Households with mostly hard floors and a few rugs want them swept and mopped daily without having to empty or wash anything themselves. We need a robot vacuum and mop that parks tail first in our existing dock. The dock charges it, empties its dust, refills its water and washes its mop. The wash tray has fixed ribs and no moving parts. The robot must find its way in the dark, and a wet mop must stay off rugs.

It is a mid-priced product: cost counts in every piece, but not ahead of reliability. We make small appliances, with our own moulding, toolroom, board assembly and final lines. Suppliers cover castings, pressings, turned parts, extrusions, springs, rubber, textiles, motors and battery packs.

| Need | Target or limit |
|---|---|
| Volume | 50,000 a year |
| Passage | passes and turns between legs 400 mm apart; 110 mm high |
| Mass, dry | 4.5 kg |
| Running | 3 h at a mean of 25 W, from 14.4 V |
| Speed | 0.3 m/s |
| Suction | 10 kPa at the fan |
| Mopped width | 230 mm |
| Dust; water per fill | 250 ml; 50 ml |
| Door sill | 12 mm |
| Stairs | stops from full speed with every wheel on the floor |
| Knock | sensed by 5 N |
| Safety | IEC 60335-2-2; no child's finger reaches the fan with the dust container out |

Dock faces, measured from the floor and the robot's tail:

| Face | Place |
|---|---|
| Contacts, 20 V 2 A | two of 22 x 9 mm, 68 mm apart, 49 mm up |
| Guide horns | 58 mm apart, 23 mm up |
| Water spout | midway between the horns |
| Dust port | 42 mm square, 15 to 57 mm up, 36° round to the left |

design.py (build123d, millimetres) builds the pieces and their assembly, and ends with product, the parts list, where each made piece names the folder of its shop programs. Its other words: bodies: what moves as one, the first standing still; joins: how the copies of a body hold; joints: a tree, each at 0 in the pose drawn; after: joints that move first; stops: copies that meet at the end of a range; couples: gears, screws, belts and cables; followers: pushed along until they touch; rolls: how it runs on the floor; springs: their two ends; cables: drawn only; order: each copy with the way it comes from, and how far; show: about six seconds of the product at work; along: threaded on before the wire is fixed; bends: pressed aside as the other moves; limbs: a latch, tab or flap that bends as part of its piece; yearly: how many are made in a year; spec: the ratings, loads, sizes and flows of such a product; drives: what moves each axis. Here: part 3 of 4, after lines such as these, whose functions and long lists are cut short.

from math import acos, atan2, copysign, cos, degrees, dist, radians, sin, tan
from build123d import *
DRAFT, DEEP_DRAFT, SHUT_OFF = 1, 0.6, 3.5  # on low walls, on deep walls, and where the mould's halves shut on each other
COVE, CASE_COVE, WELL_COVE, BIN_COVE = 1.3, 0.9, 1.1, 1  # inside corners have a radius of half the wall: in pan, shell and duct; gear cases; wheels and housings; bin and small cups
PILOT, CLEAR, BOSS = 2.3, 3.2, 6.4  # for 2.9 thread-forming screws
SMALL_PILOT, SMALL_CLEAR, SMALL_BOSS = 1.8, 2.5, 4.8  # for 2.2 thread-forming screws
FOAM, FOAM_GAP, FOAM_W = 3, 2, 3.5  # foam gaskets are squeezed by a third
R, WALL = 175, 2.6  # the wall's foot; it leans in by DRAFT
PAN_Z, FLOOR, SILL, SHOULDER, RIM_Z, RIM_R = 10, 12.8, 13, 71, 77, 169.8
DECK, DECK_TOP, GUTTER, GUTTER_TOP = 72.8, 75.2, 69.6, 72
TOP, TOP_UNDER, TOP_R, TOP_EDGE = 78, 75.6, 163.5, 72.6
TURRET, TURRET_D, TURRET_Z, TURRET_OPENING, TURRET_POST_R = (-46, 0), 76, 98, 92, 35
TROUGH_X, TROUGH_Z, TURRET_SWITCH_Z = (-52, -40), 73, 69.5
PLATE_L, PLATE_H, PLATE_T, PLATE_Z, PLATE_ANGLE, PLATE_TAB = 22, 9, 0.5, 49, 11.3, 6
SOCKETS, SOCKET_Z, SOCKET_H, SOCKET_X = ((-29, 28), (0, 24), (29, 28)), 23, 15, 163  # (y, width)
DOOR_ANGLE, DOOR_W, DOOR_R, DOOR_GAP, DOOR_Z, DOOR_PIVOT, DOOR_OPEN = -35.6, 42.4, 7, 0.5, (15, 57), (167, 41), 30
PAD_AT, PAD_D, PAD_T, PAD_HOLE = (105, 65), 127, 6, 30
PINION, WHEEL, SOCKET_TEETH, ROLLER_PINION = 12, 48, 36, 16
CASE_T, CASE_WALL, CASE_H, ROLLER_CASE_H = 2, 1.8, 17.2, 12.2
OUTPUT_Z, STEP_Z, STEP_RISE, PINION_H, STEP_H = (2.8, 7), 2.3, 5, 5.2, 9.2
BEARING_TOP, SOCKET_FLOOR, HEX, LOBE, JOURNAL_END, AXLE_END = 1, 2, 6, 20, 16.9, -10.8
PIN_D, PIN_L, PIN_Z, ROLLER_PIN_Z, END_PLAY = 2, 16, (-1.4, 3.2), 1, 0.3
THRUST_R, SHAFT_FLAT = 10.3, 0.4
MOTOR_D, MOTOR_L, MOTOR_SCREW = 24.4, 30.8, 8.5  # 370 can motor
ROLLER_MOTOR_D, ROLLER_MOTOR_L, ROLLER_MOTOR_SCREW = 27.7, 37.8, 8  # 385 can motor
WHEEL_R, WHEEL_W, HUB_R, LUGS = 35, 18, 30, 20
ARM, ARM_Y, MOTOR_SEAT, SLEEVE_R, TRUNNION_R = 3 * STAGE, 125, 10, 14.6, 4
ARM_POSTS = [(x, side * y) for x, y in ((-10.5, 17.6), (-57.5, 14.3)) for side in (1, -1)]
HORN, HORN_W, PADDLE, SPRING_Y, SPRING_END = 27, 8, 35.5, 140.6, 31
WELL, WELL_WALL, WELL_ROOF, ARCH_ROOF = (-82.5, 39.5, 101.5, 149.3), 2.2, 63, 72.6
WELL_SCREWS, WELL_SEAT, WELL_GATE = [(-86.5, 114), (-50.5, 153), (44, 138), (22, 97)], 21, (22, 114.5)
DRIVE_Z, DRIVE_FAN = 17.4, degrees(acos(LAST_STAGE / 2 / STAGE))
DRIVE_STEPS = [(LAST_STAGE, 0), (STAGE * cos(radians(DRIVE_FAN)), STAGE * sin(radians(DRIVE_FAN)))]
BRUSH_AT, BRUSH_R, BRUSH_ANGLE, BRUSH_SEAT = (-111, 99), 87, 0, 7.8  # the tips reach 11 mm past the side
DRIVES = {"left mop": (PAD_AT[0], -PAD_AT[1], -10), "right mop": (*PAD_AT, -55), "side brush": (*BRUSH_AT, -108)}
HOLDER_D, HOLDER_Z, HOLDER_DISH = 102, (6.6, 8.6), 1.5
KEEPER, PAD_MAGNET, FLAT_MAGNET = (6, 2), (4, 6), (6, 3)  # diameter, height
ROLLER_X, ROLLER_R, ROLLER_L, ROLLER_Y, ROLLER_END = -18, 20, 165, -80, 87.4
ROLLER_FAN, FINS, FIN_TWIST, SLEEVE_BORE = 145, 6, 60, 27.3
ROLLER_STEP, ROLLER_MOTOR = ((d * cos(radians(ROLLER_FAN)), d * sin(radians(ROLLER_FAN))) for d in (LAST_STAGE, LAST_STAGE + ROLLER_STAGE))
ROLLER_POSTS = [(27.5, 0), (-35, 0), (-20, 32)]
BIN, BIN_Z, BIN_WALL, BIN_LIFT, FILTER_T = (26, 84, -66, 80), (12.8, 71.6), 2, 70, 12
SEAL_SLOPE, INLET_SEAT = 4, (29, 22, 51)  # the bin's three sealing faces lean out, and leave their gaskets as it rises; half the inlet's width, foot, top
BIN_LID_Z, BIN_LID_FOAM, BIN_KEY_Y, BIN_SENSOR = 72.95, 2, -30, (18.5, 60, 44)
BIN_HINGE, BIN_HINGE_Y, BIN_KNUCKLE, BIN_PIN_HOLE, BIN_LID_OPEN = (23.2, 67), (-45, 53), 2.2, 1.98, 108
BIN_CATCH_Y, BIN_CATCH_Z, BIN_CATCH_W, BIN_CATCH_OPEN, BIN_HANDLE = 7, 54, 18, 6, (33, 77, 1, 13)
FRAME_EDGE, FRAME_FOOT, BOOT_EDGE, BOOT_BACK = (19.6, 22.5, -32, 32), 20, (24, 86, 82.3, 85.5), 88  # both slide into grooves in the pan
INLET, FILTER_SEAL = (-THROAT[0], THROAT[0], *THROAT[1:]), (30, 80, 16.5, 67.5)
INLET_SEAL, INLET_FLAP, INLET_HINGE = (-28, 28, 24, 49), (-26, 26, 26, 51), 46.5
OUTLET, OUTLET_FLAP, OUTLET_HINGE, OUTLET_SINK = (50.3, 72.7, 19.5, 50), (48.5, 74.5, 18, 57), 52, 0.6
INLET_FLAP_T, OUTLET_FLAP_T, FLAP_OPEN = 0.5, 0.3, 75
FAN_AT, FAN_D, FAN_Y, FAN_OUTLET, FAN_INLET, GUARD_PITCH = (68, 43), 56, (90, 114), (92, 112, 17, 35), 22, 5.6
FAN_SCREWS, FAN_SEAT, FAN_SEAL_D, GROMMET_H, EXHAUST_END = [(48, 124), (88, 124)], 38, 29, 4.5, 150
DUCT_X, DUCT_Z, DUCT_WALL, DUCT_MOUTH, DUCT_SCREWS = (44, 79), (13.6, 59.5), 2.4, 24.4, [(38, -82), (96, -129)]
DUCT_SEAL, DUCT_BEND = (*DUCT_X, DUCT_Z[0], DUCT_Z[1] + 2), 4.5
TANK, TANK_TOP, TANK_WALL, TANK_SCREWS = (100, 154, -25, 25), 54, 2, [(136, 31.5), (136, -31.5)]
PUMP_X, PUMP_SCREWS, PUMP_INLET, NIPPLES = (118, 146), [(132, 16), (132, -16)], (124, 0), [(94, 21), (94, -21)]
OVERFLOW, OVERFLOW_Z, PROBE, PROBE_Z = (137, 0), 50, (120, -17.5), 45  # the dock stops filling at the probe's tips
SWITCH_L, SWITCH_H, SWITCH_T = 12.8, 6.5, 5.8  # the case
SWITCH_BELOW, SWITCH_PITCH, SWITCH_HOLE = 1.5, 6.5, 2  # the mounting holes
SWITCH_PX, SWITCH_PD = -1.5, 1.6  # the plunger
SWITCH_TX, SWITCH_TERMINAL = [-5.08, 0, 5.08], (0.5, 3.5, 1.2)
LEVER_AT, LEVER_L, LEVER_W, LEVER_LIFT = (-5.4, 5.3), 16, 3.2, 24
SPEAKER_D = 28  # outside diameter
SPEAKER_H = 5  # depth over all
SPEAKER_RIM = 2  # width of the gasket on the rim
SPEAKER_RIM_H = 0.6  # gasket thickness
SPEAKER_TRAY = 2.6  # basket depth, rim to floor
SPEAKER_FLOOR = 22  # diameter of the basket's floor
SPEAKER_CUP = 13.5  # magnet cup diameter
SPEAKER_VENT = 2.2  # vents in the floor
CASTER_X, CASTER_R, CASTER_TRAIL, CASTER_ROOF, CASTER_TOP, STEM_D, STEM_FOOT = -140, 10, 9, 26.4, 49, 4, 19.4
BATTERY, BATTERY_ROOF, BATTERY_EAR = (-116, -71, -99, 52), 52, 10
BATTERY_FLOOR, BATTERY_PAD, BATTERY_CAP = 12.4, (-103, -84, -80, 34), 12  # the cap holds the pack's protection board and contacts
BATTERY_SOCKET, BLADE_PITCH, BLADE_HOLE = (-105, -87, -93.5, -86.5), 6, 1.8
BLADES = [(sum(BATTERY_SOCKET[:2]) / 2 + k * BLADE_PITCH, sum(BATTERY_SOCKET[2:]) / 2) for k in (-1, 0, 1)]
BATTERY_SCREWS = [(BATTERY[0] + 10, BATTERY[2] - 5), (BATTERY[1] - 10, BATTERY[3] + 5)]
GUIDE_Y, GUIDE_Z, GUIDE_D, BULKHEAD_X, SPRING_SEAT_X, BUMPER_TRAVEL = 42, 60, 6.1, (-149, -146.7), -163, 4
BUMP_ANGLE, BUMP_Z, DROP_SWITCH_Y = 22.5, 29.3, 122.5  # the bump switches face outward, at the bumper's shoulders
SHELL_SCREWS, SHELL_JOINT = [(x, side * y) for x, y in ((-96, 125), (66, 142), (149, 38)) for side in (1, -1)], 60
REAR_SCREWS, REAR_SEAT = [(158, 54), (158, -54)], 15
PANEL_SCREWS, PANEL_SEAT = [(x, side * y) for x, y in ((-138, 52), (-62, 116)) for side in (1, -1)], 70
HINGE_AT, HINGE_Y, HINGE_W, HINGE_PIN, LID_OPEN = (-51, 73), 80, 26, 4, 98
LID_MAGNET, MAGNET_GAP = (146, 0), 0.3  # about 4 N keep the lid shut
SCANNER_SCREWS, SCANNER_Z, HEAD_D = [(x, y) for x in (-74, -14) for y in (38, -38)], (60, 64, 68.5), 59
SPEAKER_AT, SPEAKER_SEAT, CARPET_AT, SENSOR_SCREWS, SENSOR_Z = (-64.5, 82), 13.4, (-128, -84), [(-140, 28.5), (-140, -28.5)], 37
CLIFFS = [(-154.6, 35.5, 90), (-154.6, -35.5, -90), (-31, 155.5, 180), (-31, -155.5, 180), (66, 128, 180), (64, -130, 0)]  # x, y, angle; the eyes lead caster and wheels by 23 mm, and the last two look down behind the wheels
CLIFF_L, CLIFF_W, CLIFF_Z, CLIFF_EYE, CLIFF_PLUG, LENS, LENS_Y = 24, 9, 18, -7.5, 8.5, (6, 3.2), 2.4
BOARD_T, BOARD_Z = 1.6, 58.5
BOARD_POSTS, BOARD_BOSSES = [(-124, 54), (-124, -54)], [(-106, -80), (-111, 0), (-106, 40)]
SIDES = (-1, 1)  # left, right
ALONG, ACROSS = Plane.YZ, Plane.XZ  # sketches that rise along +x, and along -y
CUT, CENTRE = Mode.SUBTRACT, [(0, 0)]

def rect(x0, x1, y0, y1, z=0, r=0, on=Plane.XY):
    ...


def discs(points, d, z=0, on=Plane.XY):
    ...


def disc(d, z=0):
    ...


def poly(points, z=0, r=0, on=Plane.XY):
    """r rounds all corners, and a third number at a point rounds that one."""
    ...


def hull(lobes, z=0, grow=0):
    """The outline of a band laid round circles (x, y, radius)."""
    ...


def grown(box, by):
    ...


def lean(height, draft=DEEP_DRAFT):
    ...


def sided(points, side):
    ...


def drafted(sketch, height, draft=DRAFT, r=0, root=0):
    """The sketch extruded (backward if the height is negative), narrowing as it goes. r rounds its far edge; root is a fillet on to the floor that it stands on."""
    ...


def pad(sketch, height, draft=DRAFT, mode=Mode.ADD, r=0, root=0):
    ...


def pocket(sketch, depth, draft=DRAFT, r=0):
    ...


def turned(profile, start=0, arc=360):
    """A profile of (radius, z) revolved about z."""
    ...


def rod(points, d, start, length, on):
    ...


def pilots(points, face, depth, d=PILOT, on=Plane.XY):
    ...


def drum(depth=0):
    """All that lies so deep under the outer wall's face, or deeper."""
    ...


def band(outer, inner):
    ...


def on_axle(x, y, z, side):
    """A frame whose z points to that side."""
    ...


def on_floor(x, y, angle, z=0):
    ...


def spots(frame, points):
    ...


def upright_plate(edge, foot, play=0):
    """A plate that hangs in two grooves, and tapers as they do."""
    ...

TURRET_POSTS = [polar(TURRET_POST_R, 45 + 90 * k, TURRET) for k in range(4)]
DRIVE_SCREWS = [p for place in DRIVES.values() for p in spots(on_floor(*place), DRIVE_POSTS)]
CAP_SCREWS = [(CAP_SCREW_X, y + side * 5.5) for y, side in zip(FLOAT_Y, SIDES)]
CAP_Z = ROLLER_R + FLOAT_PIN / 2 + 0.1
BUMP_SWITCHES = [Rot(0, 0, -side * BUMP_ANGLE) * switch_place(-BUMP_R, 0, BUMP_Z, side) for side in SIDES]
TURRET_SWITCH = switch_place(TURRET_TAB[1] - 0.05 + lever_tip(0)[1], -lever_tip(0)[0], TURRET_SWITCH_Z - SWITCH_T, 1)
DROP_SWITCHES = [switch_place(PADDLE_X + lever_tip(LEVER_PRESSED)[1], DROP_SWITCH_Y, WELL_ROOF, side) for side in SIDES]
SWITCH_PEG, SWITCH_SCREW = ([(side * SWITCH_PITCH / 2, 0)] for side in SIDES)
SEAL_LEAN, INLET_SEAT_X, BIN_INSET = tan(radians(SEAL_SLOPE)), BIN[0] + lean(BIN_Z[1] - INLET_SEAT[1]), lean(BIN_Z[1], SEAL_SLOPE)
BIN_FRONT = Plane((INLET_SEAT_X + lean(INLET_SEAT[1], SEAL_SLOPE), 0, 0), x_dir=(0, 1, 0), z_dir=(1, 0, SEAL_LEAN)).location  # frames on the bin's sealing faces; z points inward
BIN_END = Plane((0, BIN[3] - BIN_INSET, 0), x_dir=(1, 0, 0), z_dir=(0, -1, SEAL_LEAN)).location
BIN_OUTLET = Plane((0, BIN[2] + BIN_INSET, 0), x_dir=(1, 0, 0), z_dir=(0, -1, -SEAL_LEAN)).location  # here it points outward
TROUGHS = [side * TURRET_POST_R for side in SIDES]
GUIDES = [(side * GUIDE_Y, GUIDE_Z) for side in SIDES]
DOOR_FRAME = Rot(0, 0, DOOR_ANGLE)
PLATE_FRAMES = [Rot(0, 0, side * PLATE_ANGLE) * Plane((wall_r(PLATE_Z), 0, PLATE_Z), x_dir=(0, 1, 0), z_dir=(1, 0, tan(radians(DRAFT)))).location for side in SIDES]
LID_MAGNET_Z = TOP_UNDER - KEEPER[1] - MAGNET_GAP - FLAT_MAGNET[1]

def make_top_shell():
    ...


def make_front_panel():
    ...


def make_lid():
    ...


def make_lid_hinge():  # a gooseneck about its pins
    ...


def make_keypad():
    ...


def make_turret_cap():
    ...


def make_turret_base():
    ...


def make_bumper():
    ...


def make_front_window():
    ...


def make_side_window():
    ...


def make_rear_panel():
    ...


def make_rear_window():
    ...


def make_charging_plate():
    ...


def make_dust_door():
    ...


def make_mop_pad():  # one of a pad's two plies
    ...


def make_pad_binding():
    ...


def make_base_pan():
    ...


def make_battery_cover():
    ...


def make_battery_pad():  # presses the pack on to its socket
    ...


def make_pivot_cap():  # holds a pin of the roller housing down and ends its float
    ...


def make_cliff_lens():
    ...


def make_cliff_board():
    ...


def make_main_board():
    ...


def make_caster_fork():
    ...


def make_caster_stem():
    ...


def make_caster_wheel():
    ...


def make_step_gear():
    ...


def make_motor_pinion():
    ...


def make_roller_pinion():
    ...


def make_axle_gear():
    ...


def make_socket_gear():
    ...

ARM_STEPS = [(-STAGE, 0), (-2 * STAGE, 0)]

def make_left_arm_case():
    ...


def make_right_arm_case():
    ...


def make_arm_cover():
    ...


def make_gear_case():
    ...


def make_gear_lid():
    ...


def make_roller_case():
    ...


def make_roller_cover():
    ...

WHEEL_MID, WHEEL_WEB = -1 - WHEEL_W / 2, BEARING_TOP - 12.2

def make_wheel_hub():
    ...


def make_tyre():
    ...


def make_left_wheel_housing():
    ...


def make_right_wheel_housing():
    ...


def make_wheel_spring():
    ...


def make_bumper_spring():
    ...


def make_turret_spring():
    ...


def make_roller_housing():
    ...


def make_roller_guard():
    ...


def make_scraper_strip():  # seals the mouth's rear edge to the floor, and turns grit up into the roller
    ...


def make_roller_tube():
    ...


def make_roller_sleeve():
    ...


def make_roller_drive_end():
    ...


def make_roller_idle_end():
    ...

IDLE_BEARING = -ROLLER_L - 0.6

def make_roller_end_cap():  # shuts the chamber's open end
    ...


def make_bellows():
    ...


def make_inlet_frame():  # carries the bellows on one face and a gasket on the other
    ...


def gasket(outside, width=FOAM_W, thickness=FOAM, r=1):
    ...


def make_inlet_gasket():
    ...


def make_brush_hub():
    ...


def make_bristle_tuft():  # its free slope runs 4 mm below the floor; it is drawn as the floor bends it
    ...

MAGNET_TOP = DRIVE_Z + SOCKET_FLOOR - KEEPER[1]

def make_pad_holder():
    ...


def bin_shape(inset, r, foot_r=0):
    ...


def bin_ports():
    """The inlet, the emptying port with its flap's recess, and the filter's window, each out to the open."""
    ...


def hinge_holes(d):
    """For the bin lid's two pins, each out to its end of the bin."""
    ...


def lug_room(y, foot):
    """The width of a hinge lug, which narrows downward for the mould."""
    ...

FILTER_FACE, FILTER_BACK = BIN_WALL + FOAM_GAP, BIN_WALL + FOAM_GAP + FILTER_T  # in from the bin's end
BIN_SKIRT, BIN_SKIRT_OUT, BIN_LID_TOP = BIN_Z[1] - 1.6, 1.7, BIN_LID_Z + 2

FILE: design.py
OUTLET_Y = BIN[2] + lean(BIN_Z[1] - OUTLET_HINGE, SEAL_SLOPE) + OUTLET_SINK
BIN_STOP = (BIN[0] - BIN_SKIRT_OUT - BIN_HINGE[0]) / sin(radians(BIN_LID_OPEN - 90))  # the open lid's skirt lies on the lugs, so far out from the pins


def make_bin():
    back = BIN[3] - lean(BIN_Z[1] - BIN_Z[0] - BIN_WALL, SEAL_SLOPE) - FILTER_BACK - 0.1
    (half, foot, top), (pin_x, pin_z) = INLET_SEAT, BIN_HINGE
    seat_x, rear = INLET_SEAT_X - lean(top - foot, SEAL_SLOPE), BIN[1] - 1
    key = [(-2 * BIN_WALL, -3.5), (0, -3.5), (0, -1.2, BIN_COVE), (5, -1.2)]
    with BuildPart() as tub:
        add(bin_shape(0, 4))
        chamfer(tub.edges().group_by(Axis.Z)[0], 1.5)  # leads it in between the gaskets
        pad(poly([(INLET_SEAT_X, foot), (seat_x, top), (BIN[0] + 1, top), (BIN[0] + 1, foot)], half, on=ACROSS), -2 * half, 0)  # the inlet gasket's seat
        pad(Pos(BIN[1], BIN_KEY_Y) * poly(key + sided(key, -1)[::-1], BIN_Z[1]), BIN_Z[0] + 3 - BIN_Z[1], DEEP_DRAFT)  # it goes in only one way round
        pad(poly([(rear, BIN_CATCH_Z), (BIN[1] + 1.4, BIN_CATCH_Z), (BIN[1] + 1.4, BIN_CATCH_Z + 1), (rear, BIN_CATCH_Z + 5)], -BIN_CATCH_Y - 4.5, on=ACROSS), 9, 0)  # the catch's nose
        for y in BIN_HINGE_Y:
            lug = rect(pin_x - BIN_STOP, BIN[0] + 1, pin_z - BIN_KNUCKLE, pin_z, -y - 4, on=ACROSS) + rect(pin_x, BIN[0] + 1, pin_z, pin_z + BIN_KNUCKLE, -y - 4, on=ACROSS)
            add((drafted(lug, 8, 0) + rod([BIN_HINGE], 2 * BIN_KNUCKLE, -y - 4, 8, ACROSS)) & lug_room(y, pin_z - 3))
        add([bin_shape(BIN_WALL, 2, BIN_COVE), *hinge_holes(BIN_PIN_HOLE)], mode=CUT)
        for x, side in zip(BIN[:2], SIDES):  # the filter's foot stands behind these
            pad(rect(x - side * 1.2, x - side * 5.7, back - 2.3, back, BIN_Z[0] + 1), 20, DEEP_DRAFT)
        add(bin_ports(), mode=CUT)
    return tub.part


def catch_eye():
    return drafted(rect(BIN_CATCH_Y - 5, BIN_CATCH_Y + 5, BIN_CATCH_Z - 0.05, BIN_CATCH_Z + 4.5, BIN[1], on=ALONG), 30, 0)


def key_notch():
    return drafted(rect(BIN[1], BIN[1] + 3, BIN_KEY_Y - 2, BIN_KEY_Y + 2, BIN_SKIRT), BIN_Z[1] + 0.3 - BIN_SKIRT, 0)


def make_bin_lid():
    middle, back, (pin_x, pin_z) = (BIN[0] + BIN[1]) / 2, BIN[3] - lean(4, SEAL_SLOPE) - FILTER_BACK, BIN_HINGE
    tongue = [(0.22, BIN_SKIRT), (BIN_SKIRT_OUT, BIN_SKIRT), (1.8, BIN_CATCH_Z - 2), (5.6, BIN_CATCH_Z - 6), (4.6, BIN_CATCH_Z - 7), (0.42, BIN_CATCH_Z - 2.6)]
    with BuildPart() as lid:
        pad(rect(*grown(BIN, BIN_SKIRT_OUT), BIN_SKIRT, 5.7), BIN_LID_TOP - BIN_SKIRT)
        for y, side in ((y, side) for y in BIN_HINGE_Y for side in SIDES):  # ears either side of the bin's lugs
            ear = y + side * 4, y + side * PIN_L / 2
            pad(rect(pin_x - BIN_KNUCKLE, BIN[0], *ear, BIN_SKIRT), BIN_LID_TOP - BIN_SKIRT)
            pad(rect(pin_x - BIN_KNUCKLE, pin_x + BIN_KNUCKLE, *ear, BIN_SKIRT), pin_z - BIN_SKIRT, 0)
            add(rod([BIN_HINGE], 2 * BIN_KNUCKLE, -ear[0], ear[0] - ear[1], ACROSS))
        add(hinge_holes(PIN_D + 0.2), mode=CUT)
        pocket(rect(*grown(BIN, 0.22), BIN_SKIRT, 4.2), BIN_LID_Z - BIN_SKIRT, 0)
        add(key_notch(), mode=CUT)
        catch = rect(BIN[1] - 1, BIN[1] + 9, BIN_CATCH_Y - BIN_CATCH_W / 2, BIN_CATCH_Y + BIN_CATCH_W / 2, BIN_SKIRT)  # 6 N under its tab lift it off the nose
        add(drafted(poly([(BIN[1] + u, z) for u, z in tongue], 40, on=ACROSS), -80, 0) & drafted(catch, -30, DEEP_DRAFT))
        add(catch_eye(), mode=CUT)
        wedge = [(back - 3, BIN_LID_Z), (back - 3, BIN_LID_Z + 1), (back + 1.2, BIN_LID_Z + 1), (back + 1.2, BIN_LID_Z), (back, BIN_LID_Z, BIN_COVE),
                 (back - 0.07, 67.5), (back - 1, 65), (back - 1.7, 65), (back - 1.8, BIN_LID_Z, BIN_COVE)]  # presses the filter's top on to its gasket
        add(drafted(poly(wedge, middle - 18, on=ALONG), 36, 0) & drafted(rect(middle - 17, middle + 17, back - 5, back + 5, BIN_LID_Z), -10))
        # The well that two fingers reach into, under the handle
        pad(rect(middle - 20, middle + 20, BIN_CATCH_Y - 32, BIN_CATCH_Y + 32, BIN_LID_Z, 9), -20, 3, r=BIN_COVE + BIN_WALL, root=BIN_COVE)
        pad(rect(*grown(BIN_HANDLE, 2), BIN_LID_Z), -3, 0)
        pocket(rect(middle - 18, middle + 18, BIN_CATCH_Y - 30, BIN_CATCH_Y + 30, BIN_LID_TOP, 7), -20, 3, BIN_COVE)
        pocket(rect(*grown(BIN_HANDLE, 0.1), BIN_LID_TOP), -3, 0)
    return lid.part


def make_bin_handle():
    with BuildPart() as bar:
        pad(rect(*BIN_HANDLE, BIN_LID_TOP - 3), 3)
        fillet(bar.edges().group_by(Axis.Z)[-1], 0.8)
    return bar.part


def make_bin_lid_gasket():
    return gasket(BIN, 3, BIN_LID_FOAM, 4)


def make_filter_gasket():
    return gasket(FILTER_SEAL)


INLET_FLAP_X = BIN[0] + BIN_WALL + lean(BIN_Z[1] - INLET_HINGE)


def make_inlet_flap():  # the air lifts it; it keeps the dust in when the fan stops
    with BuildPart() as flap:
        pad(rect(*INLET_FLAP, INLET_FLAP_X, 1, ALONG), INLET_FLAP_T, 0)
    return flap.part


def make_outlet_flap():  # the robot's suction shuts it, and the dock's opens it
    with BuildPart() as flap:
        pad(rect(*OUTLET_FLAP, -OUTLET_Y, 1, ACROSS), OUTLET_FLAP_T, 0)
    return flap.part


def make_intake_boot():
    (x, z), middle, floor = FAN_AT, sum(BOOT_EDGE[2:]) / 2, BOOT_BACK - 2.2
    outline = rect(*grown(FILTER_SEAL, 0.4), -middle, 2, ACROSS)
    with BuildPart() as boot:
        pad(outline, 8)
        pocket(BIN_END * rect(0, 100, 0, 100, -FOAM_GAP), 10, 0)  # the gasket's seat leans as the bin's end does
        pad(outline + discs([FAN_AT], FAN_SEAL_D + 0.6, -middle, ACROSS), middle - BOOT_BACK)
        add(upright_plate(BOOT_EDGE, FLOOR))
        pocket(rect(*grown(FILTER_SEAL, 0.4 - FOAM_W), 8 - middle, 1, ACROSS), middle - 8 - floor)
        pocket(discs([FAN_AT], FAN_INLET + 0.5, -BOOT_BACK, ACROSS), BOOT_BACK - floor, DEEP_DRAFT)
        for u in (x - GUARD_PITCH, x, x + GUARD_PITCH):  # bars 4 mm apart keep a child's finger out of the fan
            pad(rect(u - 0.8, u + 0.8, z - 14, z + 14, -floor, on=ACROSS), 2.4, 3)
    return boot.part


def make_fan_gasket():
    return ring(FAN_INLET, FAN_SEAL_D, FOAM)


def exhaust_flare(grow):
    y0, y1, z0, z1 = FAN_OUTLET
    sections = (103, FAN_OUTLET), (EXHAUST_END, (y0 - 0.7, y1 + 5, z0 - 0.7, 62))
    return Solid.make_loft([rect(*grown(box, grow), x, 2 + grow, ALONG).wire() for x, box in sections], ruled=True)


def make_exhaust_duct():
    with BuildPart() as duct:
        add(exhaust_flare(1.8))
        pad(rect(*grown(FAN_OUTLET, 1.8), 103, 3.8, ALONG), -3, 0)
        add(exhaust_flare(0), mode=CUT)
        pocket(rect(*FAN_OUTLET, 103, 2, ALONG), -3, 0)
        add(drum(WALL + 0.3), mode=Mode.INTERSECT)
    return duct.part


def duct_plan(inset, z):
    """The dust duct's outline, run on past both of its mouths."""
    (x0, x1), s = DUCT_X, DUCT_MOUTH
    near, far = (spots(DOOR_FRAME, [(u, side * s) for u in (161, 200)]) for side in (1, -1))
    plan = poly([(x0, -50), (x0, -100), (66, -123), (101, -123), *far, near[1], near[0], (126, -91), (x1 + 6, -91), (x1, -85), (x1, -50)], z, DUCT_BEND)
    return offset(plan, -inset, kind=Kind.INTERSECTION, mode=Mode.PRIVATE) if inset else plan


def duct_body():
    return drafted(duct_plan(0, DUCT_Z[1]), DUCT_Z[0] - DUCT_Z[1], DEEP_DRAFT, COVE + DUCT_WALL)


def duct_ends():
    return drum(WALL) & drafted(rect(0, 200, -200, BIN[2] + BIN_INSET - FOAM_GAP), 70, SEAL_SLOPE)


def make_dust_duct():
    u, z = DOOR_PIVOT
    with BuildPart() as duct:
        add(duct_body())
        pad(DOOR_FRAME * rect(u - 3.2, u + 6, -DUCT_MOUTH - 2.4, DUCT_MOUTH + 2.4, DUCT_Z[1]), z - 3 - DUCT_Z[1], DEEP_DRAFT)  # cheeks close the pins' slots on the outside
        pocket(duct_plan(DUCT_WALL, DUCT_Z[1]), DUCT_Z[0] + DUCT_WALL - DUCT_Z[1], DEEP_DRAFT, COVE)
        add(duct_ends(), mode=Mode.INTERSECT)
        pocket(DOOR_FRAME * rect(u - 1.5, u + 1.5, -DUCT_MOUTH - 1, DUCT_MOUTH + 1, DUCT_Z[1]), z - 1.35 - DUCT_Z[1], DEEP_DRAFT)  # slots for the door's pins
    return duct.part


def make_duct_cover():
    u, z = DOOR_PIVOT
    top = DUCT_Z[1]
    with BuildPart() as cover:
        pad(duct_plan(0, top), 2, 0)
        pad(discs(DUCT_SCREWS, 9, top) + rect(38, 46, -86.5, -77.5, top) + rect(91.5, 100.5, -129, -121, top), 2, 0)
        add(duct_ends() & drum(WALL + 1.2), mode=Mode.INTERSECT)
        pocket(discs(DUCT_SCREWS, CLEAR, top), 2, 0)
        pad(DOOR_FRAME * rect(u - 5.8, u - 3.95, -8, 8, top), -4)  # the door's stop
        for side in SIDES:  # tongues that close the slots over the pins
            pad(DOOR_FRAME * rect(u - 1.4, u + 1.4, side * (DUCT_MOUTH - DUCT_WALL), side * (DUCT_MOUTH - 0.1), top), z + 1.35 - top, DEEP_DRAFT)
    return cover.part


def make_duct_gasket():
    return gasket(DUCT_SEAL)


def tank_port():
    return rod([(0, SOCKET_Z)], 6.7, TANK[1] - 4, 50, ALONG)


def make_tank():
    with BuildPart() as tank:
        pad(rect(*TANK, TANK_TOP, 5), FLOOR + 0.4 - TANK_TOP)
        pocket(rect(*grown(TANK, -TANK_WALL), TANK_TOP, 3), FLOOR + 0.4 + TANK_WALL - TANK_TOP)
        add(tank_port(), mode=CUT)
        # A standpipe vents it, and leads any surplus out between the pads
        pad(discs([OVERFLOW], 7.4, FLOOR + 1), OVERFLOW_Z - FLOOR - 1, DEEP_DRAFT)
        pad(discs([OVERFLOW], 7.2, FLOOR + 1), PAN_Z - FLOOR - 1)
        pilots([OVERFLOW], PAN_Z, OVERFLOW_Z - PAN_Z, 4.4)
    return tank.part


def make_tank_lid():
    with BuildPart() as lid:
        pad(rect(*TANK, TANK_TOP, 5) + discs(TANK_SCREWS, 9, TANK_TOP) + rect(131.5, 140.5, -31.5, 31.5, TANK_TOP), 2, 0)
        pad(rect(*grown(TANK, -TANK_WALL - 0.1), TANK_TOP, 2.9) - rect(*grown(TANK, -TANK_WALL - 1.5), TANK_TOP, 1.5), -2.5, 0)
        pad(discs(PUMP_SCREWS, BOSS + 0.2, TANK_TOP), -8)
        pilots(PUMP_SCREWS, TANK_TOP + 2, -8.4)
        pocket(discs(TANK_SCREWS, CLEAR, TANK_TOP), 2, 0)
        pad(discs([PUMP_INLET], 8, TANK_TOP), FLOOR + 3.6 - TANK_TOP, DEEP_DRAFT)  # the dip tube, which the pump's inlet plugs into
        pilots([PUMP_INLET], FLOOR + 3.6, TANK_TOP - FLOOR - 3.6, 4.9)
        pocket(discs([PUMP_INLET], 3.92, TANK_TOP) + discs([PROBE], 5.6, TANK_TOP), 2, 0)
    return lid.part


# Bought parts

def tapping_screw(d, length):
    head, high = 1.9 * d, 0.83 * d
    with BuildPart() as screw:
        add(turned([(0, -length), (0.1 * d, -length), (d / 2, 0.8 * d - length), (d / 2, 0), (head / 2, 0), (head / 2, 0.58 * high), (0.62 * d, high), (0, high)]))
        pocket(rect(-0.4 * d, 0.4 * d, -0.1 * d, 0.1 * d, high) + rect(-0.1 * d, 0.1 * d, -0.4 * d, 0.4 * d, high), -0.3 * d, 0)
    return screw.part


def pan_head_screw(d, length, head, high):
    with BuildPart() as screw:
        add(turned([(0, -length), (0.38 * d, -length), (d / 2, 0.3 - length), (d / 2, 0), (head / 2, 0), (head / 2, 0.45 * high), (0.55 * d, high), (0, high)]))
    return screw.part


def dowel(d, length):
    with BuildPart() as pin:
        pad(disc(d), length, 0)
        chamfer(pin.edges().filter_by(GeomType.CIRCLE), d / 10)
    return pin.part


def ring(bore, outside, width):
    with BuildPart() as part:
        pad(disc(outside) - disc(bore), width, 0)
    return part.part


def can_motor(d, length, boss, screws, thread, shaft, encoder=False):
    with BuildPart() as motor:
        pad(disc(d), 4 - length, 0)
        fillet(motor.faces().sort_by(Axis.Z)[-1].edges(), 0.9)
        pad(disc(d - 0.8, 4 - length), -4, 0)
        pad(disc(boss), 1.7, 0)
        pad(disc(boss, -length), -2, 0)
        pad(Sketch([rect(x - 0.2, x + 0.2, -1.2, 1.2, -length) for x in (-d / 3, d / 3)]), -3.5, 0)
        if encoder:  # Hall board, magnet and plug
            pad(disc(d - 1, -length - 1.5), -1.2, 0)
            pad(disc(12, -length - 2.7), -3, 0)
            pad(rect(-6, 6, 7, 10.5, -length - 2.7), -3.4, 0)
        pocket(disc(shaft + 0.04, -3), 5, 0)
        pocket(discs([(0, screws), (0, -screws)], thread), -3.6, 0)
    return motor.part


def motor_shaft(d, length):
    with BuildPart() as shaft:
        pad(disc(d, -2.9), length + 2.9, 0)
        chamfer(shaft.edges().group_by(Axis.Z)[-1], 0.2)
        pocket(rect(d / 2 - SHAFT_FLAT, d, -d, d, length), -5, 0)
    return shaft.part

def make_switch_case():
    top = SWITCH_H - SWITCH_BELOW
    with BuildPart() as case:
        pad(rect(-SWITCH_L / 2, SWITCH_L / 2, -SWITCH_BELOW, top), SWITCH_T, 0)
        chamfer(case.edges().filter_by(Axis.Z), 0.4)
        pocket(discs(SWITCH_PEG + SWITCH_SCREW, SWITCH_HOLE), SWITCH_T, 0)
        with Locations((SWITCH_PX, top - 1.4, SWITCH_T / 2)):
            Box(SWITCH_PD + 2.6, 5.6, SWITCH_PD + 0.1, mode=CUT)  # the plunger's guide
        with Locations((*LEVER_AT, SWITCH_T / 2)):
            Cylinder(0.65, LEVER_W + 0.2, mode=CUT)  # groove for the lever's hinge
    return case.part


def make_switch_lever():
    under = LEVER_AT[1] + (SWITCH_PX - LEVER_AT[0]) * tan(radians(LEVER_LIFT)) - 0.1
    foot = SWITCH_H - SWITCH_BELOW - 1
    with BuildPart() as lever:
        with Locations(Location((*LEVER_AT, SWITCH_T / 2), (0, 0, LEVER_LIFT))):
            Cylinder(0.6, LEVER_W)  # rolled end, the hinge
            with Locations((LEVER_L / 2, 0, 0)):
                Box(LEVER_L, 0.3, LEVER_W)
        with Locations(Location((SWITCH_PX, (under + foot) / 2, SWITCH_T / 2), (90, 0, 0))):
            Cylinder(SWITCH_PD / 2, under - foot)  # the plunger, which follows the lever
    return lever.part


def make_switch_terminals():
    with BuildPart() as tabs:
        with Locations(*[(x, -SWITCH_BELOW - SWITCH_TERMINAL[1] / 2, SWITCH_T / 2) for x in SWITCH_TX]):
            Box(*SWITCH_TERMINAL)
    return tabs.part


def make_fan_housing():
    (x, z), (y0, y1) = FAN_AT, FAN_Y
    with BuildPart() as fan:
        add(rod([FAN_AT], FAN_D, -y0, y0 - y1, ACROSS))
        pad(rect(*grown(FAN_OUTLET, 0.03), x, 2, ALONG), 103 - x, 0)
        add(rod([FAN_AT], FAN_INLET, -y0, 1.2, ACROSS))
        add(rod([FAN_AT], 30, -y1, -20, ACROSS))
        pad(rect(FAN_SCREWS[0][0] - 5, FAN_SCREWS[1][0] + 5, y1, FAN_SCREWS[0][1] + 5, FAN_SEAT + 1.5, 2), 1.5, 0)
        pocket(discs(FAN_SCREWS, 6, FAN_SEAT), 6, 0)
        add(rod([FAN_AT], FAN_D - 3.6, -y0 - 2, y0 - y1 + 4, ACROSS), mode=CUT)
        pocket(rect(*grown(FAN_OUTLET, -1.5), x, 1, ALONG), 40, 0)
        add(rod([FAN_AT], FAN_INLET - 3, -y0 + 3, -6, ACROSS), mode=CUT)
        add(rod([FAN_AT], 4.05, -y1 + 3, -18, ACROSS), mode=CUT)
    return fan.part


def make_fan_impeller():
    with BuildPart() as impeller:
        pad(disc(42) - disc(19), 1, 0)
        for angle in range(0, 360, 40):
            pad(Rot(0, 0, angle) * poly([(10, 0), (17, 10), (16.2, 10.5), (9.6, 0.9)], 1), 9, 0)
        pad(disc(42, 10), 1.2, 0)
        pad(disc(4, 11.2), 24, 0)
    return impeller.part


def make_fan_mount():
    flange = GROMMET_H / 3
    with BuildPart() as grommet:
        with Locations((0, 0, flange / 2), (0, 0, -1.5 * flange)):
            Cylinder(4.5, flange)
        fillet(grommet.edges(), 0.4 * flange)
        pad(disc(6), -flange, 0)
        pocket(disc(4, flange), -GROMMET_H, 0)
        fillet(grommet.edges().filter_by(GeomType.CIRCLE).filter_by(lambda e: e.radius < 2.01), 0.2 * flange)
    return grommet.part


def make_scanner_base():
    low, seat, top = SCANNER_Z
    motor = (TURRET[0], 47)
    with BuildPart() as base:
        pad(hull([(*TURRET, 33), (*motor, 13)], low), top - low, 0)
        for (x0, y0), (x1, y1) in zip(SCANNER_SCREWS[:2], SCANNER_SCREWS[:1:-1]):
            pad(hull([(x0, y0, 4.5), (x1, y1, 4.5)], seat - 2), 2, 0)
        pocket(discs(SCANNER_SCREWS, CLEAR, low), 5, 0)
        pad(discs([motor], 24.4, low), -11, 0)
        pad(discs([TURRET], 24, low), DECK_TOP + 4 - low, 0)
    return base.part


def make_scanner_head():
    low, high = DECK_TOP + 0.6, TURRET_Z - 3.4
    with BuildPart() as head:
        pad(disc(HEAD_D - 1, low), high - low, 0)
        chamfer(head.edges().group_by(Axis.Z)[-1], 1.5)
        pocket(disc(24.1, low), DECK_TOP + 4.05 - low, 0)
        add(rod([(y, 85) for y in (-9, 9)], 7, -HEAD_D / 2, 5, ALONG), mode=CUT)  # laser and receiver
    return head.part


def blades(grow, z):
    return Sketch([rect(*grown((x - 0.4, x + 0.4, y - 2.5, y + 2.5), grow), z) for x, y in BLADES])


def make_battery():  # 145 long: two rows of 65 mm cells with their straps and insulators, and the cap
    x0, x1, y0, y1 = grown(BATTERY, -3)
    with BuildPart() as pack:
        pad(rect(x0, x1, BATTERY_FLOOR + FOAM_GAP, BATTERY_ROOF, -y1, 9, ACROSS), y1 - y0 - BATTERY_CAP, 0)
        fillet(pack.faces().sort_by(Axis.Y)[-1].edges(), 1.5)
        pad(rect(x0 + 1, x1 - 1, BATTERY_FLOOR + FOAM_GAP, BATTERY_ROOF, -y0, 4, ACROSS), -BATTERY_CAP, 0)
        fillet(pack.faces().sort_by(Axis.Y)[0].edges(), 1.5)
        pocket(blades(0.05, BATTERY_ROOF), -8, 0)
    return pack.part


def make_battery_socket():  # it hangs under the main board, by its solder tails
    with BuildPart() as socket:
        pad(rect(*BATTERY_SOCKET, BATTERY_ROOF + 1, 1), BOARD_Z - BATTERY_ROOF - 1, 0)
        pad(blades(0, BATTERY_ROOF + 1), -8, 0)
        pad(discs(BLADES, BLADE_HOLE - 0.2, BOARD_Z), BOARD_T + 1, 0)
    return socket.part


FILTER = BIN[0] + BIN_WALL + 0.7, BIN[1] - BIN_WALL - 0.7, BIN_Z[0] + BIN_WALL - 0.2, BIN_Z[1] - 2.4
FILTER_MAGNET = Plane((FILTER[0], BIN_SENSOR[2] + 1, FILTER_FACE + FILTER_T / 2), z_dir=(1, 0, 0)).location  # the fan runs only while the bin sensor feels it


def make_filter():  # in the frame of the bin's end
    x0, x1, z0, z1 = FILTER
    pleats = [(x0 + 4.5 + (x1 - x0 - 9) * k / 16, FILTER_FACE + (1.5 if k % 2 else FILTER_T - 0.5)) for k in range(17)]
    with BuildPart() as cartridge:
        pad(rect(*FILTER, FILTER_FACE, 1.5) - rect(*grown(FILTER, -5.5), FILTER_FACE), FILTER_T, 0)
        pad(poly(pleats + [(x, z - 1.2) for x, z in pleats[::-1]], -z0 - 4.5, on=ACROSS), z0 - z1 + 9, 0)
        pocket(FILTER_MAGNET * disc(FLAT_MAGNET[0] - 0.04), FLAT_MAGNET[1], 0)
    return cartridge.part


def make_bin_sensor():
    x, y, z = BIN_SENSOR
    with BuildPart() as sensor:
        pad(rect(x - 3.4, x + 3.4, y - 5, y + 13, z, 1), 2, 0)
        pad(rect(x - 3.4, x + 3.4, y + 4, y + 13, z, 1), 4.5, 0)
        pocket(discs([(x, y)], SMALL_CLEAR, z), 2, 0)
    return sensor.part


def make_level_probe():
    x, y = PROBE
    with BuildPart() as probe:
        pad(discs([PROBE], 8.5, TANK_TOP + 2), 2, 0)
        pad(discs([PROBE], 6, TANK_TOP + 2), -4, 0)
        pad(discs([(x + side * 1.7, y) for side in SIDES], 1, TANK_TOP), PROBE_Z - TANK_TOP, 0)
    return probe.part


def make_pump():
    (x0, x1), z = PUMP_X, TANK_TOP + 2
    with BuildPart() as pump:
        pad(rect(x0, x0 + 18, -11, 11, z, 4), 15, 0)
        pad(rect(-6, 6, z + 2, z + 12, x0 + 18, 3, ALONG), x1 - x0 - 10, 0)
        pad(hull([(*p, 4) for p in PUMP_SCREWS], z), 2, 0)
        pocket(discs(PUMP_SCREWS, CLEAR, z), 2, 0)
        add(rod([(side * 6, z + 10) for side in SIDES], 3, x0, -4, ALONG))
        pad(discs([PUMP_INLET], 4, z), -7, 0)
    return pump.part


def make_refill_valve():
    length = SOCKET_X - 2 - TANK[1]
    with BuildPart() as valve:
        add(turned([(0.1, -8), (1.6, -8), (3.55, -3), (3.55, -0.4), (5.5, -0.4), (5.5, length), (2.5, length), (2.5, -3)]))
    return valve.part


def make_obstacle_sensor():
    with BuildPart() as sensor:
        pad(rect(-158.5, -148.5, -22, 22, SENSOR_Z, 1.5), 18, 0)
        for x, y in SENSOR_SCREWS:
            pad(hull([(x, y, 4), (-151, y * 0.7, 4)], SENSOR_Z), 2, 0)
        pocket(discs(SENSOR_SCREWS, CLEAR, SENSOR_Z), 2, 0)
        add(rod([(y, SENSOR_Z + 9) for y in (-14, 0, 14)], 7, -159, 1.5, ALONG), mode=CUT)
    return sensor.part


def make_wall_sensor():
    with BuildPart() as sensor:
        add(band(WALL + 1.6, WALL + 6.6) & drafted(rect(-60, -38, 43, 55, -145, 1, ACROSS), -35, 0))
    return sensor.part


def make_beacon_receiver():
    with BuildPart() as receiver:
        add(band(WALL + 1.4, WALL + 8) & drafted(rect(-10, 10, PLATE_Z - 8, PLATE_Z + 8, 176, 1, ALONG), -20, 0))
    return receiver.part


def make_carpet_sensor():
    with BuildPart() as sensor:
        pad(disc(16, FLOOR), 11, 0)
        pad(disc(11.6, FLOOR), -2.4, 0)
    return sensor.part


def make_speaker_basket():
    a, b, g = SPEAKER_D / 2 - SPEAKER_RIM - 0.8, SPEAKER_FLOOR / 2, -SPEAKER_RIM_H
    with BuildPart() as basket:
        with BuildSketch(Plane.XZ):  # 0.5 mm sheet, pressed to a tray with a flat rim
            with BuildLine():
                Polyline((0, -SPEAKER_TRAY), (b, -SPEAKER_TRAY), (a, g), (SPEAKER_D / 2, g), (SPEAKER_D / 2, g - 0.5), (a + 0.5, g - 0.5), (b + 0.4, -SPEAKER_TRAY - 0.5), (0, -SPEAKER_TRAY - 0.5), close=True)
            make_face()
        revolve(axis=Axis.Z)
        with PolarLocations((SPEAKER_CUP + SPEAKER_FLOOR) / 4, 6):
            Cylinder(SPEAKER_VENT / 2, 100, mode=Mode.SUBTRACT)
        with Locations((0, 0, -SPEAKER_H)):
            Cylinder(SPEAKER_CUP / 2, SPEAKER_H - SPEAKER_TRAY, align=(Align.CENTER, Align.CENTER, Align.MIN))  # the magnet in its cup
        fillet(basket.edges().group_by(Axis.Z)[0], 0.5)
    return basket.part


def make_speaker_cone():
    a, g, c = SPEAKER_D / 2 - SPEAKER_RIM, -SPEAKER_RIM_H, SPEAKER_CUP * 0.36
    roll, low = 0.07 * SPEAKER_D, -SPEAKER_TRAY + 0.6
    with BuildPart() as cone:
        with BuildSketch(Plane.XZ):  # rim, roll, cone and dome: one curve drawn twice, 0.25 mm apart
            with BuildLine():
                for up in (0, 0.25):
                    Line((a - 0.02, g + up), (a - 0.8, g + up))
                    ThreePointArc((a - 0.8, g + up), (a - 0.8 - roll / 2, g + up + 0.1 * roll), (a - 0.8 - roll, g + up))
                    Line((a - 0.8 - roll, g + up), (c, low + up))
                    ThreePointArc((c, low + up), (c / 2, low + up + 0.19 * c), (0, low + up + 0.25 * c))
                Line((a - 0.02, g), (a - 0.02, g + 0.25))
                Line((0, low + 0.25 * c), (0, low + 0.25 * c + 0.25))
            make_face()
        revolve(axis=Axis.Z)
    return cone.part


def make_speaker_gasket():
    with BuildPart() as gasket:
        Cylinder(SPEAKER_D / 2, SPEAKER_RIM_H, align=(Align.CENTER, Align.CENTER, Align.MAX))
        Cylinder(SPEAKER_D / 2 - SPEAKER_RIM, SPEAKER_RIM_H, align=(Align.CENTER, Align.CENTER, Align.MAX), mode=Mode.SUBTRACT)
    return gasket.part


def make_speaker_terminals():
    wide = (SPEAKER_FLOOR - SPEAKER_CUP) / 2 - 0.6
    with BuildPart() as terminals:
        with Locations((0, -(SPEAKER_FLOOR + SPEAKER_CUP) / 4, -SPEAKER_TRAY - 0.5)):
            Box(SPEAKER_CUP * 0.38, wide, 0.6, align=(Align.CENTER, Align.CENTER, Align.MAX))
        with Locations((-SPEAKER_CUP * 0.1, -(SPEAKER_FLOOR + SPEAKER_CUP) / 4, -SPEAKER_TRAY - 1.1), (SPEAKER_CUP * 0.1, -(SPEAKER_FLOOR + SPEAKER_CUP) / 4, -SPEAKER_TRAY - 1.1)):
            Cylinder(min(wide, SPEAKER_CUP * 0.2) * 0.4, 0.2, align=(Align.CENTER, Align.CENTER, Align.MAX))  # solder
    return terminals.part


# Places

OVER = Rot(180, 0, 0)
ARMS = [on_axle(0, side * ARM_Y, WHEEL_R, side) for side in SIDES]
UPRIGHTS = [on_floor(*place, DRIVE_Z) for place in DRIVES.values()]
ROLLER = on_axle(ROLLER_X, ROLLER_Y, ROLLER_R, -1)
SOCKET_GEARS = [*UPRIGHTS[:2], on_floor(*BRUSH_AT, BRUSH_ANGLE, DRIVE_Z), ROLLER]
ARM_MOTORS = [arm * Pos(-ARM, 0, MOTOR_SEAT) * Rot(0, 0, 90 + 90 * side) for arm, side in zip(ARMS, SIDES)]
UPRIGHT_MOTORS = [frame * Pos(0, 0, CASE_H + CASE_T) * Rot(0, 0, DRIVE_FAN) * OVER for frame in UPRIGHTS]
ROLLER_MOTOR_AT = ROLLER * Pos(*ROLLER_MOTOR) * Rot(0, 0, ROLLER_FAN)
MOPS = [on_floor(*place) for place in list(DRIVES.values())[:2]]
CLIFF_FRAMES = [on_floor(*place) for place in CLIFFS]
SPEAKER = Pos(*SPEAKER_AT, SPEAKER_SEAT) * Rot(0, 180, 0)
CASTER_AXLE = on_axle(CASTER_X + CASTER_TRAIL, 0, CASTER_R, 1)


def train(frame, output, steps, motor, pinion=PINION, phase=0):
    """The places of a gearbox's step gears, from the output back, and of its motor pinion, each turned into mesh."""
    places, mate, count = [], (0, 0), output
    for k, (at, own) in enumerate([*((step, PINION) for step in steps), (motor, pinion)]):
        toward = degrees(atan2(at[1] - mate[1], at[0] - mate[0]))
        phase = toward + 180 + 180 / own + (toward - phase) * count / own
        places.append(frame * Pos(*at, STEP_Z + k * STEP_RISE + 0.1 * (k == len(steps))) * Rot(0, 0, phase))
        mate, count = at, WHEEL
    return places


def shaft_place(motor_at, pinion_at):
    """A motor's shaft, with its flat on the pinion's."""
    return Plane(motor_at.position, x_dir=pinion_at.x_axis.direction, z_dir=motor_at.z_axis.direction).location


TRAINS = [*(train(arm, WHEEL, ARM_STEPS, (-ARM, 0)) for arm in ARMS),
          *(train(frame, SOCKET_TEETH, DRIVE_STEPS, (0, 0), phase=phase) for frame, phase in zip(UPRIGHTS, (0, 0, BRUSH_ANGLE - DRIVES["side brush"][2])))]
ROLLER_TRAIN = train(ROLLER, SOCKET_TEETH, [ROLLER_STEP], ROLLER_MOTOR, ROLLER_PINION)
GEAR_PINS = [*(frame * Pos(*at, z) for frames, steps in ((ARMS, ARM_STEPS), (UPRIGHTS, DRIVE_STEPS)) for frame in frames for at, z in zip(steps, PIN_Z)), ROLLER * Pos(*ROLLER_STEP, ROLLER_PIN_Z)]
SHAFTS = [shaft_place(motor_at, gears[-1]) for motor_at, gears in zip([*ARM_MOTORS, *UPRIGHT_MOTORS, ROLLER_MOTOR_AT], [*TRAINS, ROLLER_TRAIN])]
SWITCHES = [*BUMP_SWITCHES, *DROP_SWITCHES, TURRET_SWITCH]
NOSE_BEARINGS = [frame * Pos(0, 0, BEARING_TOP - 4 * k) for frame in (*UPRIGHTS, ROLLER) for k in (2, 1)]


def down(points, z, frame=Location()):
    return [frame * Pos(*p, z) for p in points]


def up(points, z):
    return [Pos(*p, z) * OVER for p in points]


def tilted(at, *angles):
    return Pos(*at) * Rot(*angles) * Pos(*at).inverse()


def copies(piece, places):
    return [place * piece for place in places]


if __name__ == "__main__":
    screw = {length: tapping_screw(2.9, length) for length in (9.5, 13, 22)}
    small_screw = {length: tapping_screw(2.2, length) for length in (6.5, 9.5, 16)}
    washer, shaft = ring(3.2, 9, 0.8), motor_shaft(2, 7)
    guide_ends = [Plane((BULKHEAD_X[1], y, z), z_dir=(1, 0, 0)).location for y, z in GUIDES]
    switch_screws = [spots(place, SWITCH_SCREW)[0] for place in SWITCHES]
    assembly = Compound(children=[
        Location() * make_base_pan(),  # Base pan-1
        Location() * make_top_shell(),  # Top shell-1
        Location() * make_front_panel(),  # Front panel-1
        Location() * make_lid(),  # Lid-1
        *copies(make_lid_hinge(), [on_axle(HINGE_AT[0], side * HINGE_Y, HINGE_AT[1], -1) for side in SIDES]),  # Lid hinge
        Location() * make_keypad(),  # Keypad-1
        Pos(*LID_MAGNET, LID_MAGNET_Z) * dowel(*FLAT_MAGNET),  # Lid magnet-1
        Location() * make_turret_cap(),  # Turret cap-1
        Location() * make_turret_base(),  # Turret base-1
        *copies(make_turret_spring(), [Plane((TROUGH_X[0], y, TROUGH_Z), z_dir=(1, 0, 0)).location for y in TROUGHS]),  # Turret spring
        *copies(washer, down(TURRET_POSTS, DECK - 1)),  # Turret washer
        Location() * make_rear_panel(),  # Rear panel-1
        Location() * make_rear_window(),  # Rear window-1
        *copies(make_charging_plate(), PLATE_FRAMES),  # Charging plate
        DOOR_FRAME * make_dust_door(),  # Dust door-1
        Location() * make_bumper(),  # Bumper-1
        Location() * make_front_window(),  # Front window-1
        Location() * make_side_window(),  # Side window-1
        *copies(make_bumper_spring(), [Plane((SPRING_SEAT_X, y, z), z_dir=(1, 0, 0)).location for y, z in GUIDES]),  # Bumper spring
        *copies(washer, guide_ends),  # Stop washer
        *copies(screw[9.5], [place * Pos(0, 0, 0.8) for place in guide_ends]),  # Stop screw
        *copies(make_switch_case(), SWITCHES),  # Microswitch
        *copies(make_switch_terminals(), SWITCHES),  # Switch terminals
        *copies(make_switch_lever(), SWITCHES),  # Switch lever
        *copies(tapping_screw(1.8, 9.5), [*down(switch_screws[:2], BUMP_Z + SWITCH_T), *down(switch_screws[2:4], WELL_ROOF + SWITCH_T), *up(switch_screws[4:], TURRET_SWITCH_Z - SWITCH_T)]),  # Switch screw
        Pos(CASTER_X, 0) * make_caster_fork(),  # Caster fork-1
        Pos(CASTER_X, 0) * make_caster_stem(),  # Caster stem-1
        CASTER_AXLE * make_caster_wheel(),  # Caster wheel-1
        CASTER_AXLE * Pos(0, 0, -9) * dowel(3, 18),  # Caster pin-1
        Location() * make_left_wheel_housing(),  # Left wheel housing-1
        Location() * make_right_wheel_housing(),  # Right wheel housing-1
        *copies(screw[9.5], down(sided(WELL_SCREWS, -1) + WELL_SCREWS, WELL_SEAT + 2.2)),  # Housing screw
        ARMS[0] * make_left_arm_case(),  # Left arm case-1
        ARMS[1] * make_right_arm_case(),  # Right arm case-1
        *copies(make_arm_cover(), ARMS),  # Arm cover
        *copies(small_screw[9.5], [place for arm in ARMS for place in down(ARM_POSTS, CASE_H + CASE_T, arm)]),  # Arm screw
        *copies(make_axle_gear(), ARMS),  # Axle gear
        *copies(ring(11, 16, 5), [arm * Pos(0, 0, BEARING_TOP - 5) for arm in ARMS]),  # Axle bearing outer ring
        *copies(ring(8, 10.6, 5), [arm * Pos(0, 0, BEARING_TOP - 5) for arm in ARMS]),  # Axle bearing inner ring
        *copies(make_wheel_hub(), ARMS),  # Wheel hub
        *copies(make_tyre(), ARMS),  # Tyre
        *copies(screw[13], [arm * Pos(0, 0, WHEEL_WEB - 2.2) * OVER for arm in ARMS]),  # Wheel screw
        *copies(make_wheel_spring(), [Plane((HORN_W / 2 - ARM, side * SPRING_Y, WHEEL_R + HORN), z_dir=(1, 0, 0)).location for side in SIDES]),  # Wheel spring
        *copies(can_motor(MOTOR_D, MOTOR_L, 6.4, MOTOR_SCREW, 3, 2, encoder=True), ARM_MOTORS),  # Wheel motor
        *copies(shaft, SHAFTS[:2]),  # Wheel motor shaft
        *copies(can_motor(MOTOR_D, MOTOR_L, 6.4, MOTOR_SCREW, 3, 2), UPRIGHT_MOTORS),  # Upright motor
        *copies(shaft, SHAFTS[2:5]),  # Upright motor shaft
        *copies(pan_head_screw(3, 5, 5.6, 2.4), [motor * Pos(0, side * MOTOR_SCREW, CASE_T) for motor in ARM_MOTORS + UPRIGHT_MOTORS for side in SIDES]),  # Motor screw
        *copies(make_motor_pinion(), [gears[2] for gears in TRAINS]),  # Motor pinion
        *copies(make_step_gear(), [*(place for gears in TRAINS for place in gears[:2]), ROLLER_TRAIN[0]]),  # Step gear
        *copies(dowel(PIN_D, PIN_L), GEAR_PINS),  # Gear pin
        *copies(make_gear_case(), UPRIGHTS),  # Gear case
        *copies(make_gear_lid(), UPRIGHTS),  # Gear lid
        *copies(screw[9.5], down(DRIVE_SCREWS, DRIVE_Z + CASE_H + CASE_T)),  # Gear lid screw
        *copies(screw[9.5], up(DRIVE_SCREWS, DRIVE_Z - 2.4)),  # Gear case screw
        *copies(make_socket_gear(), SOCKET_GEARS),  # Socket gear
        *copies(ring(12, 15, 4), NOSE_BEARINGS),  # Socket bearing outer ring
        *copies(ring(10, 11.6, 4), NOSE_BEARINGS),  # Socket bearing inner ring
        *copies(dowel(*KEEPER), [*(mop * Pos(0, 0, MAGNET_TOP) for mop in MOPS), Pos(*LID_MAGNET, TOP_UNDER - KEEPER[1])]),  # Keeper disc
        *copies(make_pad_holder(), MOPS),  # Pad holder
        *copies(dowel(*PAD_MAGNET), [mop * Pos(0, 0, MAGNET_TOP - PAD_MAGNET[1]) for mop in MOPS]),  # Pad magnet
        *copies(ring(40, 80, HOLDER_Z[0] - PAD_T), [mop * Pos(0, 0, PAD_T) for mop in MOPS]),  # Hook tape
        *copies(make_mop_pad(), [mop * Pos(0, 0, z) for mop in MOPS for z in (0, PAD_T / 2)]),  # Mop pad
        *copies(make_pad_binding(), MOPS),  # Pad binding
        on_floor(*BRUSH_AT, BRUSH_ANGLE) * make_brush_hub(),  # Brush hub-1
        *copies(make_bristle_tuft(), [on_floor(*BRUSH_AT, BRUSH_ANGLE + 120 * k) for k in range(3)]),  # Bristle tuft
        Pos(*BRUSH_AT, BRUSH_SEAT) * OVER * small_screw[16],  # Brush screw-1
        Location() * make_roller_housing(),  # Roller housing-1
        Location() * make_roller_guard(),  # Roller guard-1
        Location() * make_scraper_strip(),  # Scraper strip-1
        ROLLER * make_roller_case(),  # Roller case-1
        ROLLER * make_roller_cover(),  # Roller cover-1
        *copies(screw[22], down(ROLLER_POSTS[:2], ROLLER_CASE_H + CASE_T, ROLLER)),  # Roller case screw
        ROLLER * Pos(*ROLLER_POSTS[2], ROLLER_CASE_H + CASE_T) * screw[9.5],  # Roller cover screw-1
        ROLLER_TRAIN[1] * make_roller_pinion(),  # Roller pinion-1
        ROLLER_MOTOR_AT * can_motor(ROLLER_MOTOR_D, ROLLER_MOTOR_L, 10, ROLLER_MOTOR_SCREW, 2.5, 2.3),  # Roller motor-1
        SHAFTS[5] * motor_shaft(2.3, 12),  # Roller motor shaft-1
        *copies(pan_head_screw(2.5, 5, 5, 2.1), [ROLLER_MOTOR_AT * Pos(0, side * ROLLER_MOTOR_SCREW, CASE_T) for side in SIDES]),  # Roller motor screw
        ROLLER * make_roller_tube(),  # Roller tube-1
        ROLLER * make_roller_sleeve(),  # Roller sleeve-1
        ROLLER * make_roller_drive_end(),  # Roller drive end-1
        ROLLER * make_roller_idle_end(),  # Roller idle end-1
        ROLLER * Pos(0, 0, IDLE_BEARING - 4) * OVER * screw[13],  # Idle screw-1
        ROLLER * Pos(0, 0, IDLE_BEARING - 4) * ring(5.7, 10, 4),  # Idle bearing outer ring-1
        ROLLER * Pos(0, 0, IDLE_BEARING - 4) * ring(3, 5.2, 4),  # Idle bearing inner ring-1
        ROLLER * make_roller_end_cap(),  # Roller end cap-1
        *copies(make_pivot_cap(), down(CAP_SCREWS, CAP_Z)),  # Pivot cap
        *copies(screw[9.5], down(CAP_SCREWS, CAP_Z + 2.4)),  # Pivot screw
        Location() * make_bellows(),  # Bellows-1
        Location() * make_bin(),  # Bin-1
        Location() * make_bin_lid(),  # Bin lid-1
        Location() * make_bin_handle(),  # Bin handle-1
        *copies(dowel(PIN_D, PIN_L), [on_axle(BIN_HINGE[0], y - PIN_L / 2, BIN_HINGE[1], 1) for y in BIN_HINGE_Y]),  # Bin pin
        Pos(0, 0, BIN_LID_Z - BIN_LID_FOAM) * make_bin_lid_gasket(),  # Bin lid gasket-1
        Location() * make_inlet_frame(),  # Inlet frame-1
        BIN_FRONT * Pos(0, 0, -FOAM_GAP) * make_inlet_gasket(),  # Inlet gasket-1
        tilted((INLET_FLAP_X, 0, INLET_HINGE), 0, -DEEP_DRAFT, 0) * make_inlet_flap(),  # Inlet flap-1
        tilted((0, OUTLET_Y, OUTLET_HINGE), SEAL_SLOPE, 0, 0) * make_outlet_flap(),  # Outlet flap-1
        BIN_END * make_filter(),  # Filter-1
        BIN_END * FILTER_MAGNET * dowel(*FLAT_MAGNET),  # Filter magnet-1
        Location() * make_bin_sensor(),  # Bin sensor-1
        Pos(*BIN_SENSOR) * Pos(0, 0, 2) * small_screw[6.5],  # Bin sensor screw-1
        *copies(make_filter_gasket(), [BIN_END * Pos(0, 0, z) for z in (FILTER_FACE - FOAM, -FOAM_GAP)]),  # Filter gasket
        Location() * make_intake_boot(),  # Intake boot-1
        on_axle(FAN_AT[0], FAN_Y[0], FAN_AT[1], -1) * make_fan_gasket(),  # Fan gasket-1
        Location() * make_fan_housing(),  # Fan-1
        on_axle(FAN_AT[0], FAN_Y[0] + 2.6, FAN_AT[1], 1) * make_fan_impeller(),  # Fan impeller-1
        *copies(make_fan_mount(), down(FAN_SCREWS, FAN_SEAT + 2 * GROMMET_H / 3)),  # Fan mount
        *copies(ring(3.1, 4, GROMMET_H), down(FAN_SCREWS, FAN_SEAT)),  # Fan sleeve
        *copies(washer, down(FAN_SCREWS, FAN_SEAT + GROMMET_H)),  # Fan washer
        *copies(screw[13], down(FAN_SCREWS, FAN_SEAT + GROMMET_H + 0.8)),  # Fan screw
        Location() * make_exhaust_duct(),  # Exhaust duct-1
        Location() * make_dust_duct(),  # Dust duct-1
        Location() * make_duct_cover(),  # Duct cover-1
        BIN_OUTLET * Pos(0, 0, FOAM_GAP - FOAM) * make_duct_gasket(),  # Duct gasket-1
        *copies(screw[9.5], down(DUCT_SCREWS, DUCT_Z[1] + 2)),  # Duct screw
        Location() * make_tank(),  # Tank-1
        Location() * make_tank_lid(),  # Tank lid-1
        Location() * make_level_probe(),  # Level probe-1
        Plane((TANK[1], 0, SOCKET_Z), z_dir=(1, 0, 0)).location * make_refill_valve(),  # Refill valve-1
        *copies(screw[9.5], down(TANK_SCREWS, TANK_TOP + 2)),  # Tank screw
        Location() * make_pump(),  # Pump-1
        *copies(screw[9.5], down(PUMP_SCREWS, TANK_TOP + 4)),  # Pump screw
        *copies(screw[9.5], up(REAR_SCREWS, REAR_SEAT - 2.4)),  # Rear panel screw
        Location() * make_battery(),  # Battery-1
        Location() * make_battery_socket(),  # Battery socket-1
        Pos(0, 0, BATTERY_FLOOR) * make_battery_pad(),  # Battery pad-1
        Location() * make_battery_cover(),  # Battery cover-1
        *copies(screw[9.5], up(BATTERY_SCREWS, PAN_Z + 2.6)),  # Battery screw
        Pos(0, 0, BOARD_Z) * make_main_board(),  # Main board-1
        *copies(small_screw[6.5], down(BOARD_POSTS + BOARD_BOSSES, BOARD_Z + BOARD_T)),  # Board screw
        *copies(make_cliff_lens(), [frame * Pos(CLIFF_EYE, side * LENS_Y, FLOOR) for frame in CLIFF_FRAMES for side in SIDES]),  # Cliff lens
        *copies(make_cliff_board(), [frame * Pos(0, 0, CLIFF_Z) for frame in CLIFF_FRAMES]),  # Cliff board
        *copies(small_screw[6.5], [frame * Pos(0, 0, CLIFF_Z + BOARD_T) for frame in CLIFF_FRAMES]),  # Cliff screw
        Location() * make_obstacle_sensor(),  # Obstacle sensor-1
        *copies(screw[9.5], down(SENSOR_SCREWS, SENSOR_Z + 2)),  # Sensor screw
        Location() * make_wall_sensor(),  # Wall sensor-1
        Location() * make_beacon_receiver(),  # Beacon receiver-1
        Pos(*CARPET_AT) * make_carpet_sensor(),  # Carpet sensor-1
        SPEAKER * make_speaker_basket(),  # Speaker basket-1
        SPEAKER * make_speaker_cone(),  # Speaker cone-1
        SPEAKER * make_speaker_gasket(),  # Speaker gasket-1
        SPEAKER * make_speaker_terminals(),  # Speaker terminals-1
        Location() * make_scanner_base(),  # Scanner base-1
        Pos(*TURRET) * make_scanner_head(),  # Scanner head-1
        *copies(screw[9.5], up(SCANNER_SCREWS, SCANNER_Z[1] - 2)),  # Scanner screw
        *copies(small_screw[16], up(TURRET_POSTS, DECK - 1)),  # Turret screw
        *copies(small_screw[6.5], up(PANEL_SCREWS, PANEL_SEAT - 2)),  # Panel screw

        *copies(screw[9.5], up(SHELL_SCREWS, SHELL_JOINT - 2.4)),  # Shell screw
    ])


# The product

BLACK, GLOSS, SMOKE, IVORY = "#161616 plastic", "#0b0b0c plastic", "#050507 plastic", "#e8e4d8 plastic"
UP, DOWN, FRONT, REAR = [0, 0, 1], [0, 0, -1], [-1, 0, 0], [1, 0, 0]
HANDS = ("left", "right")
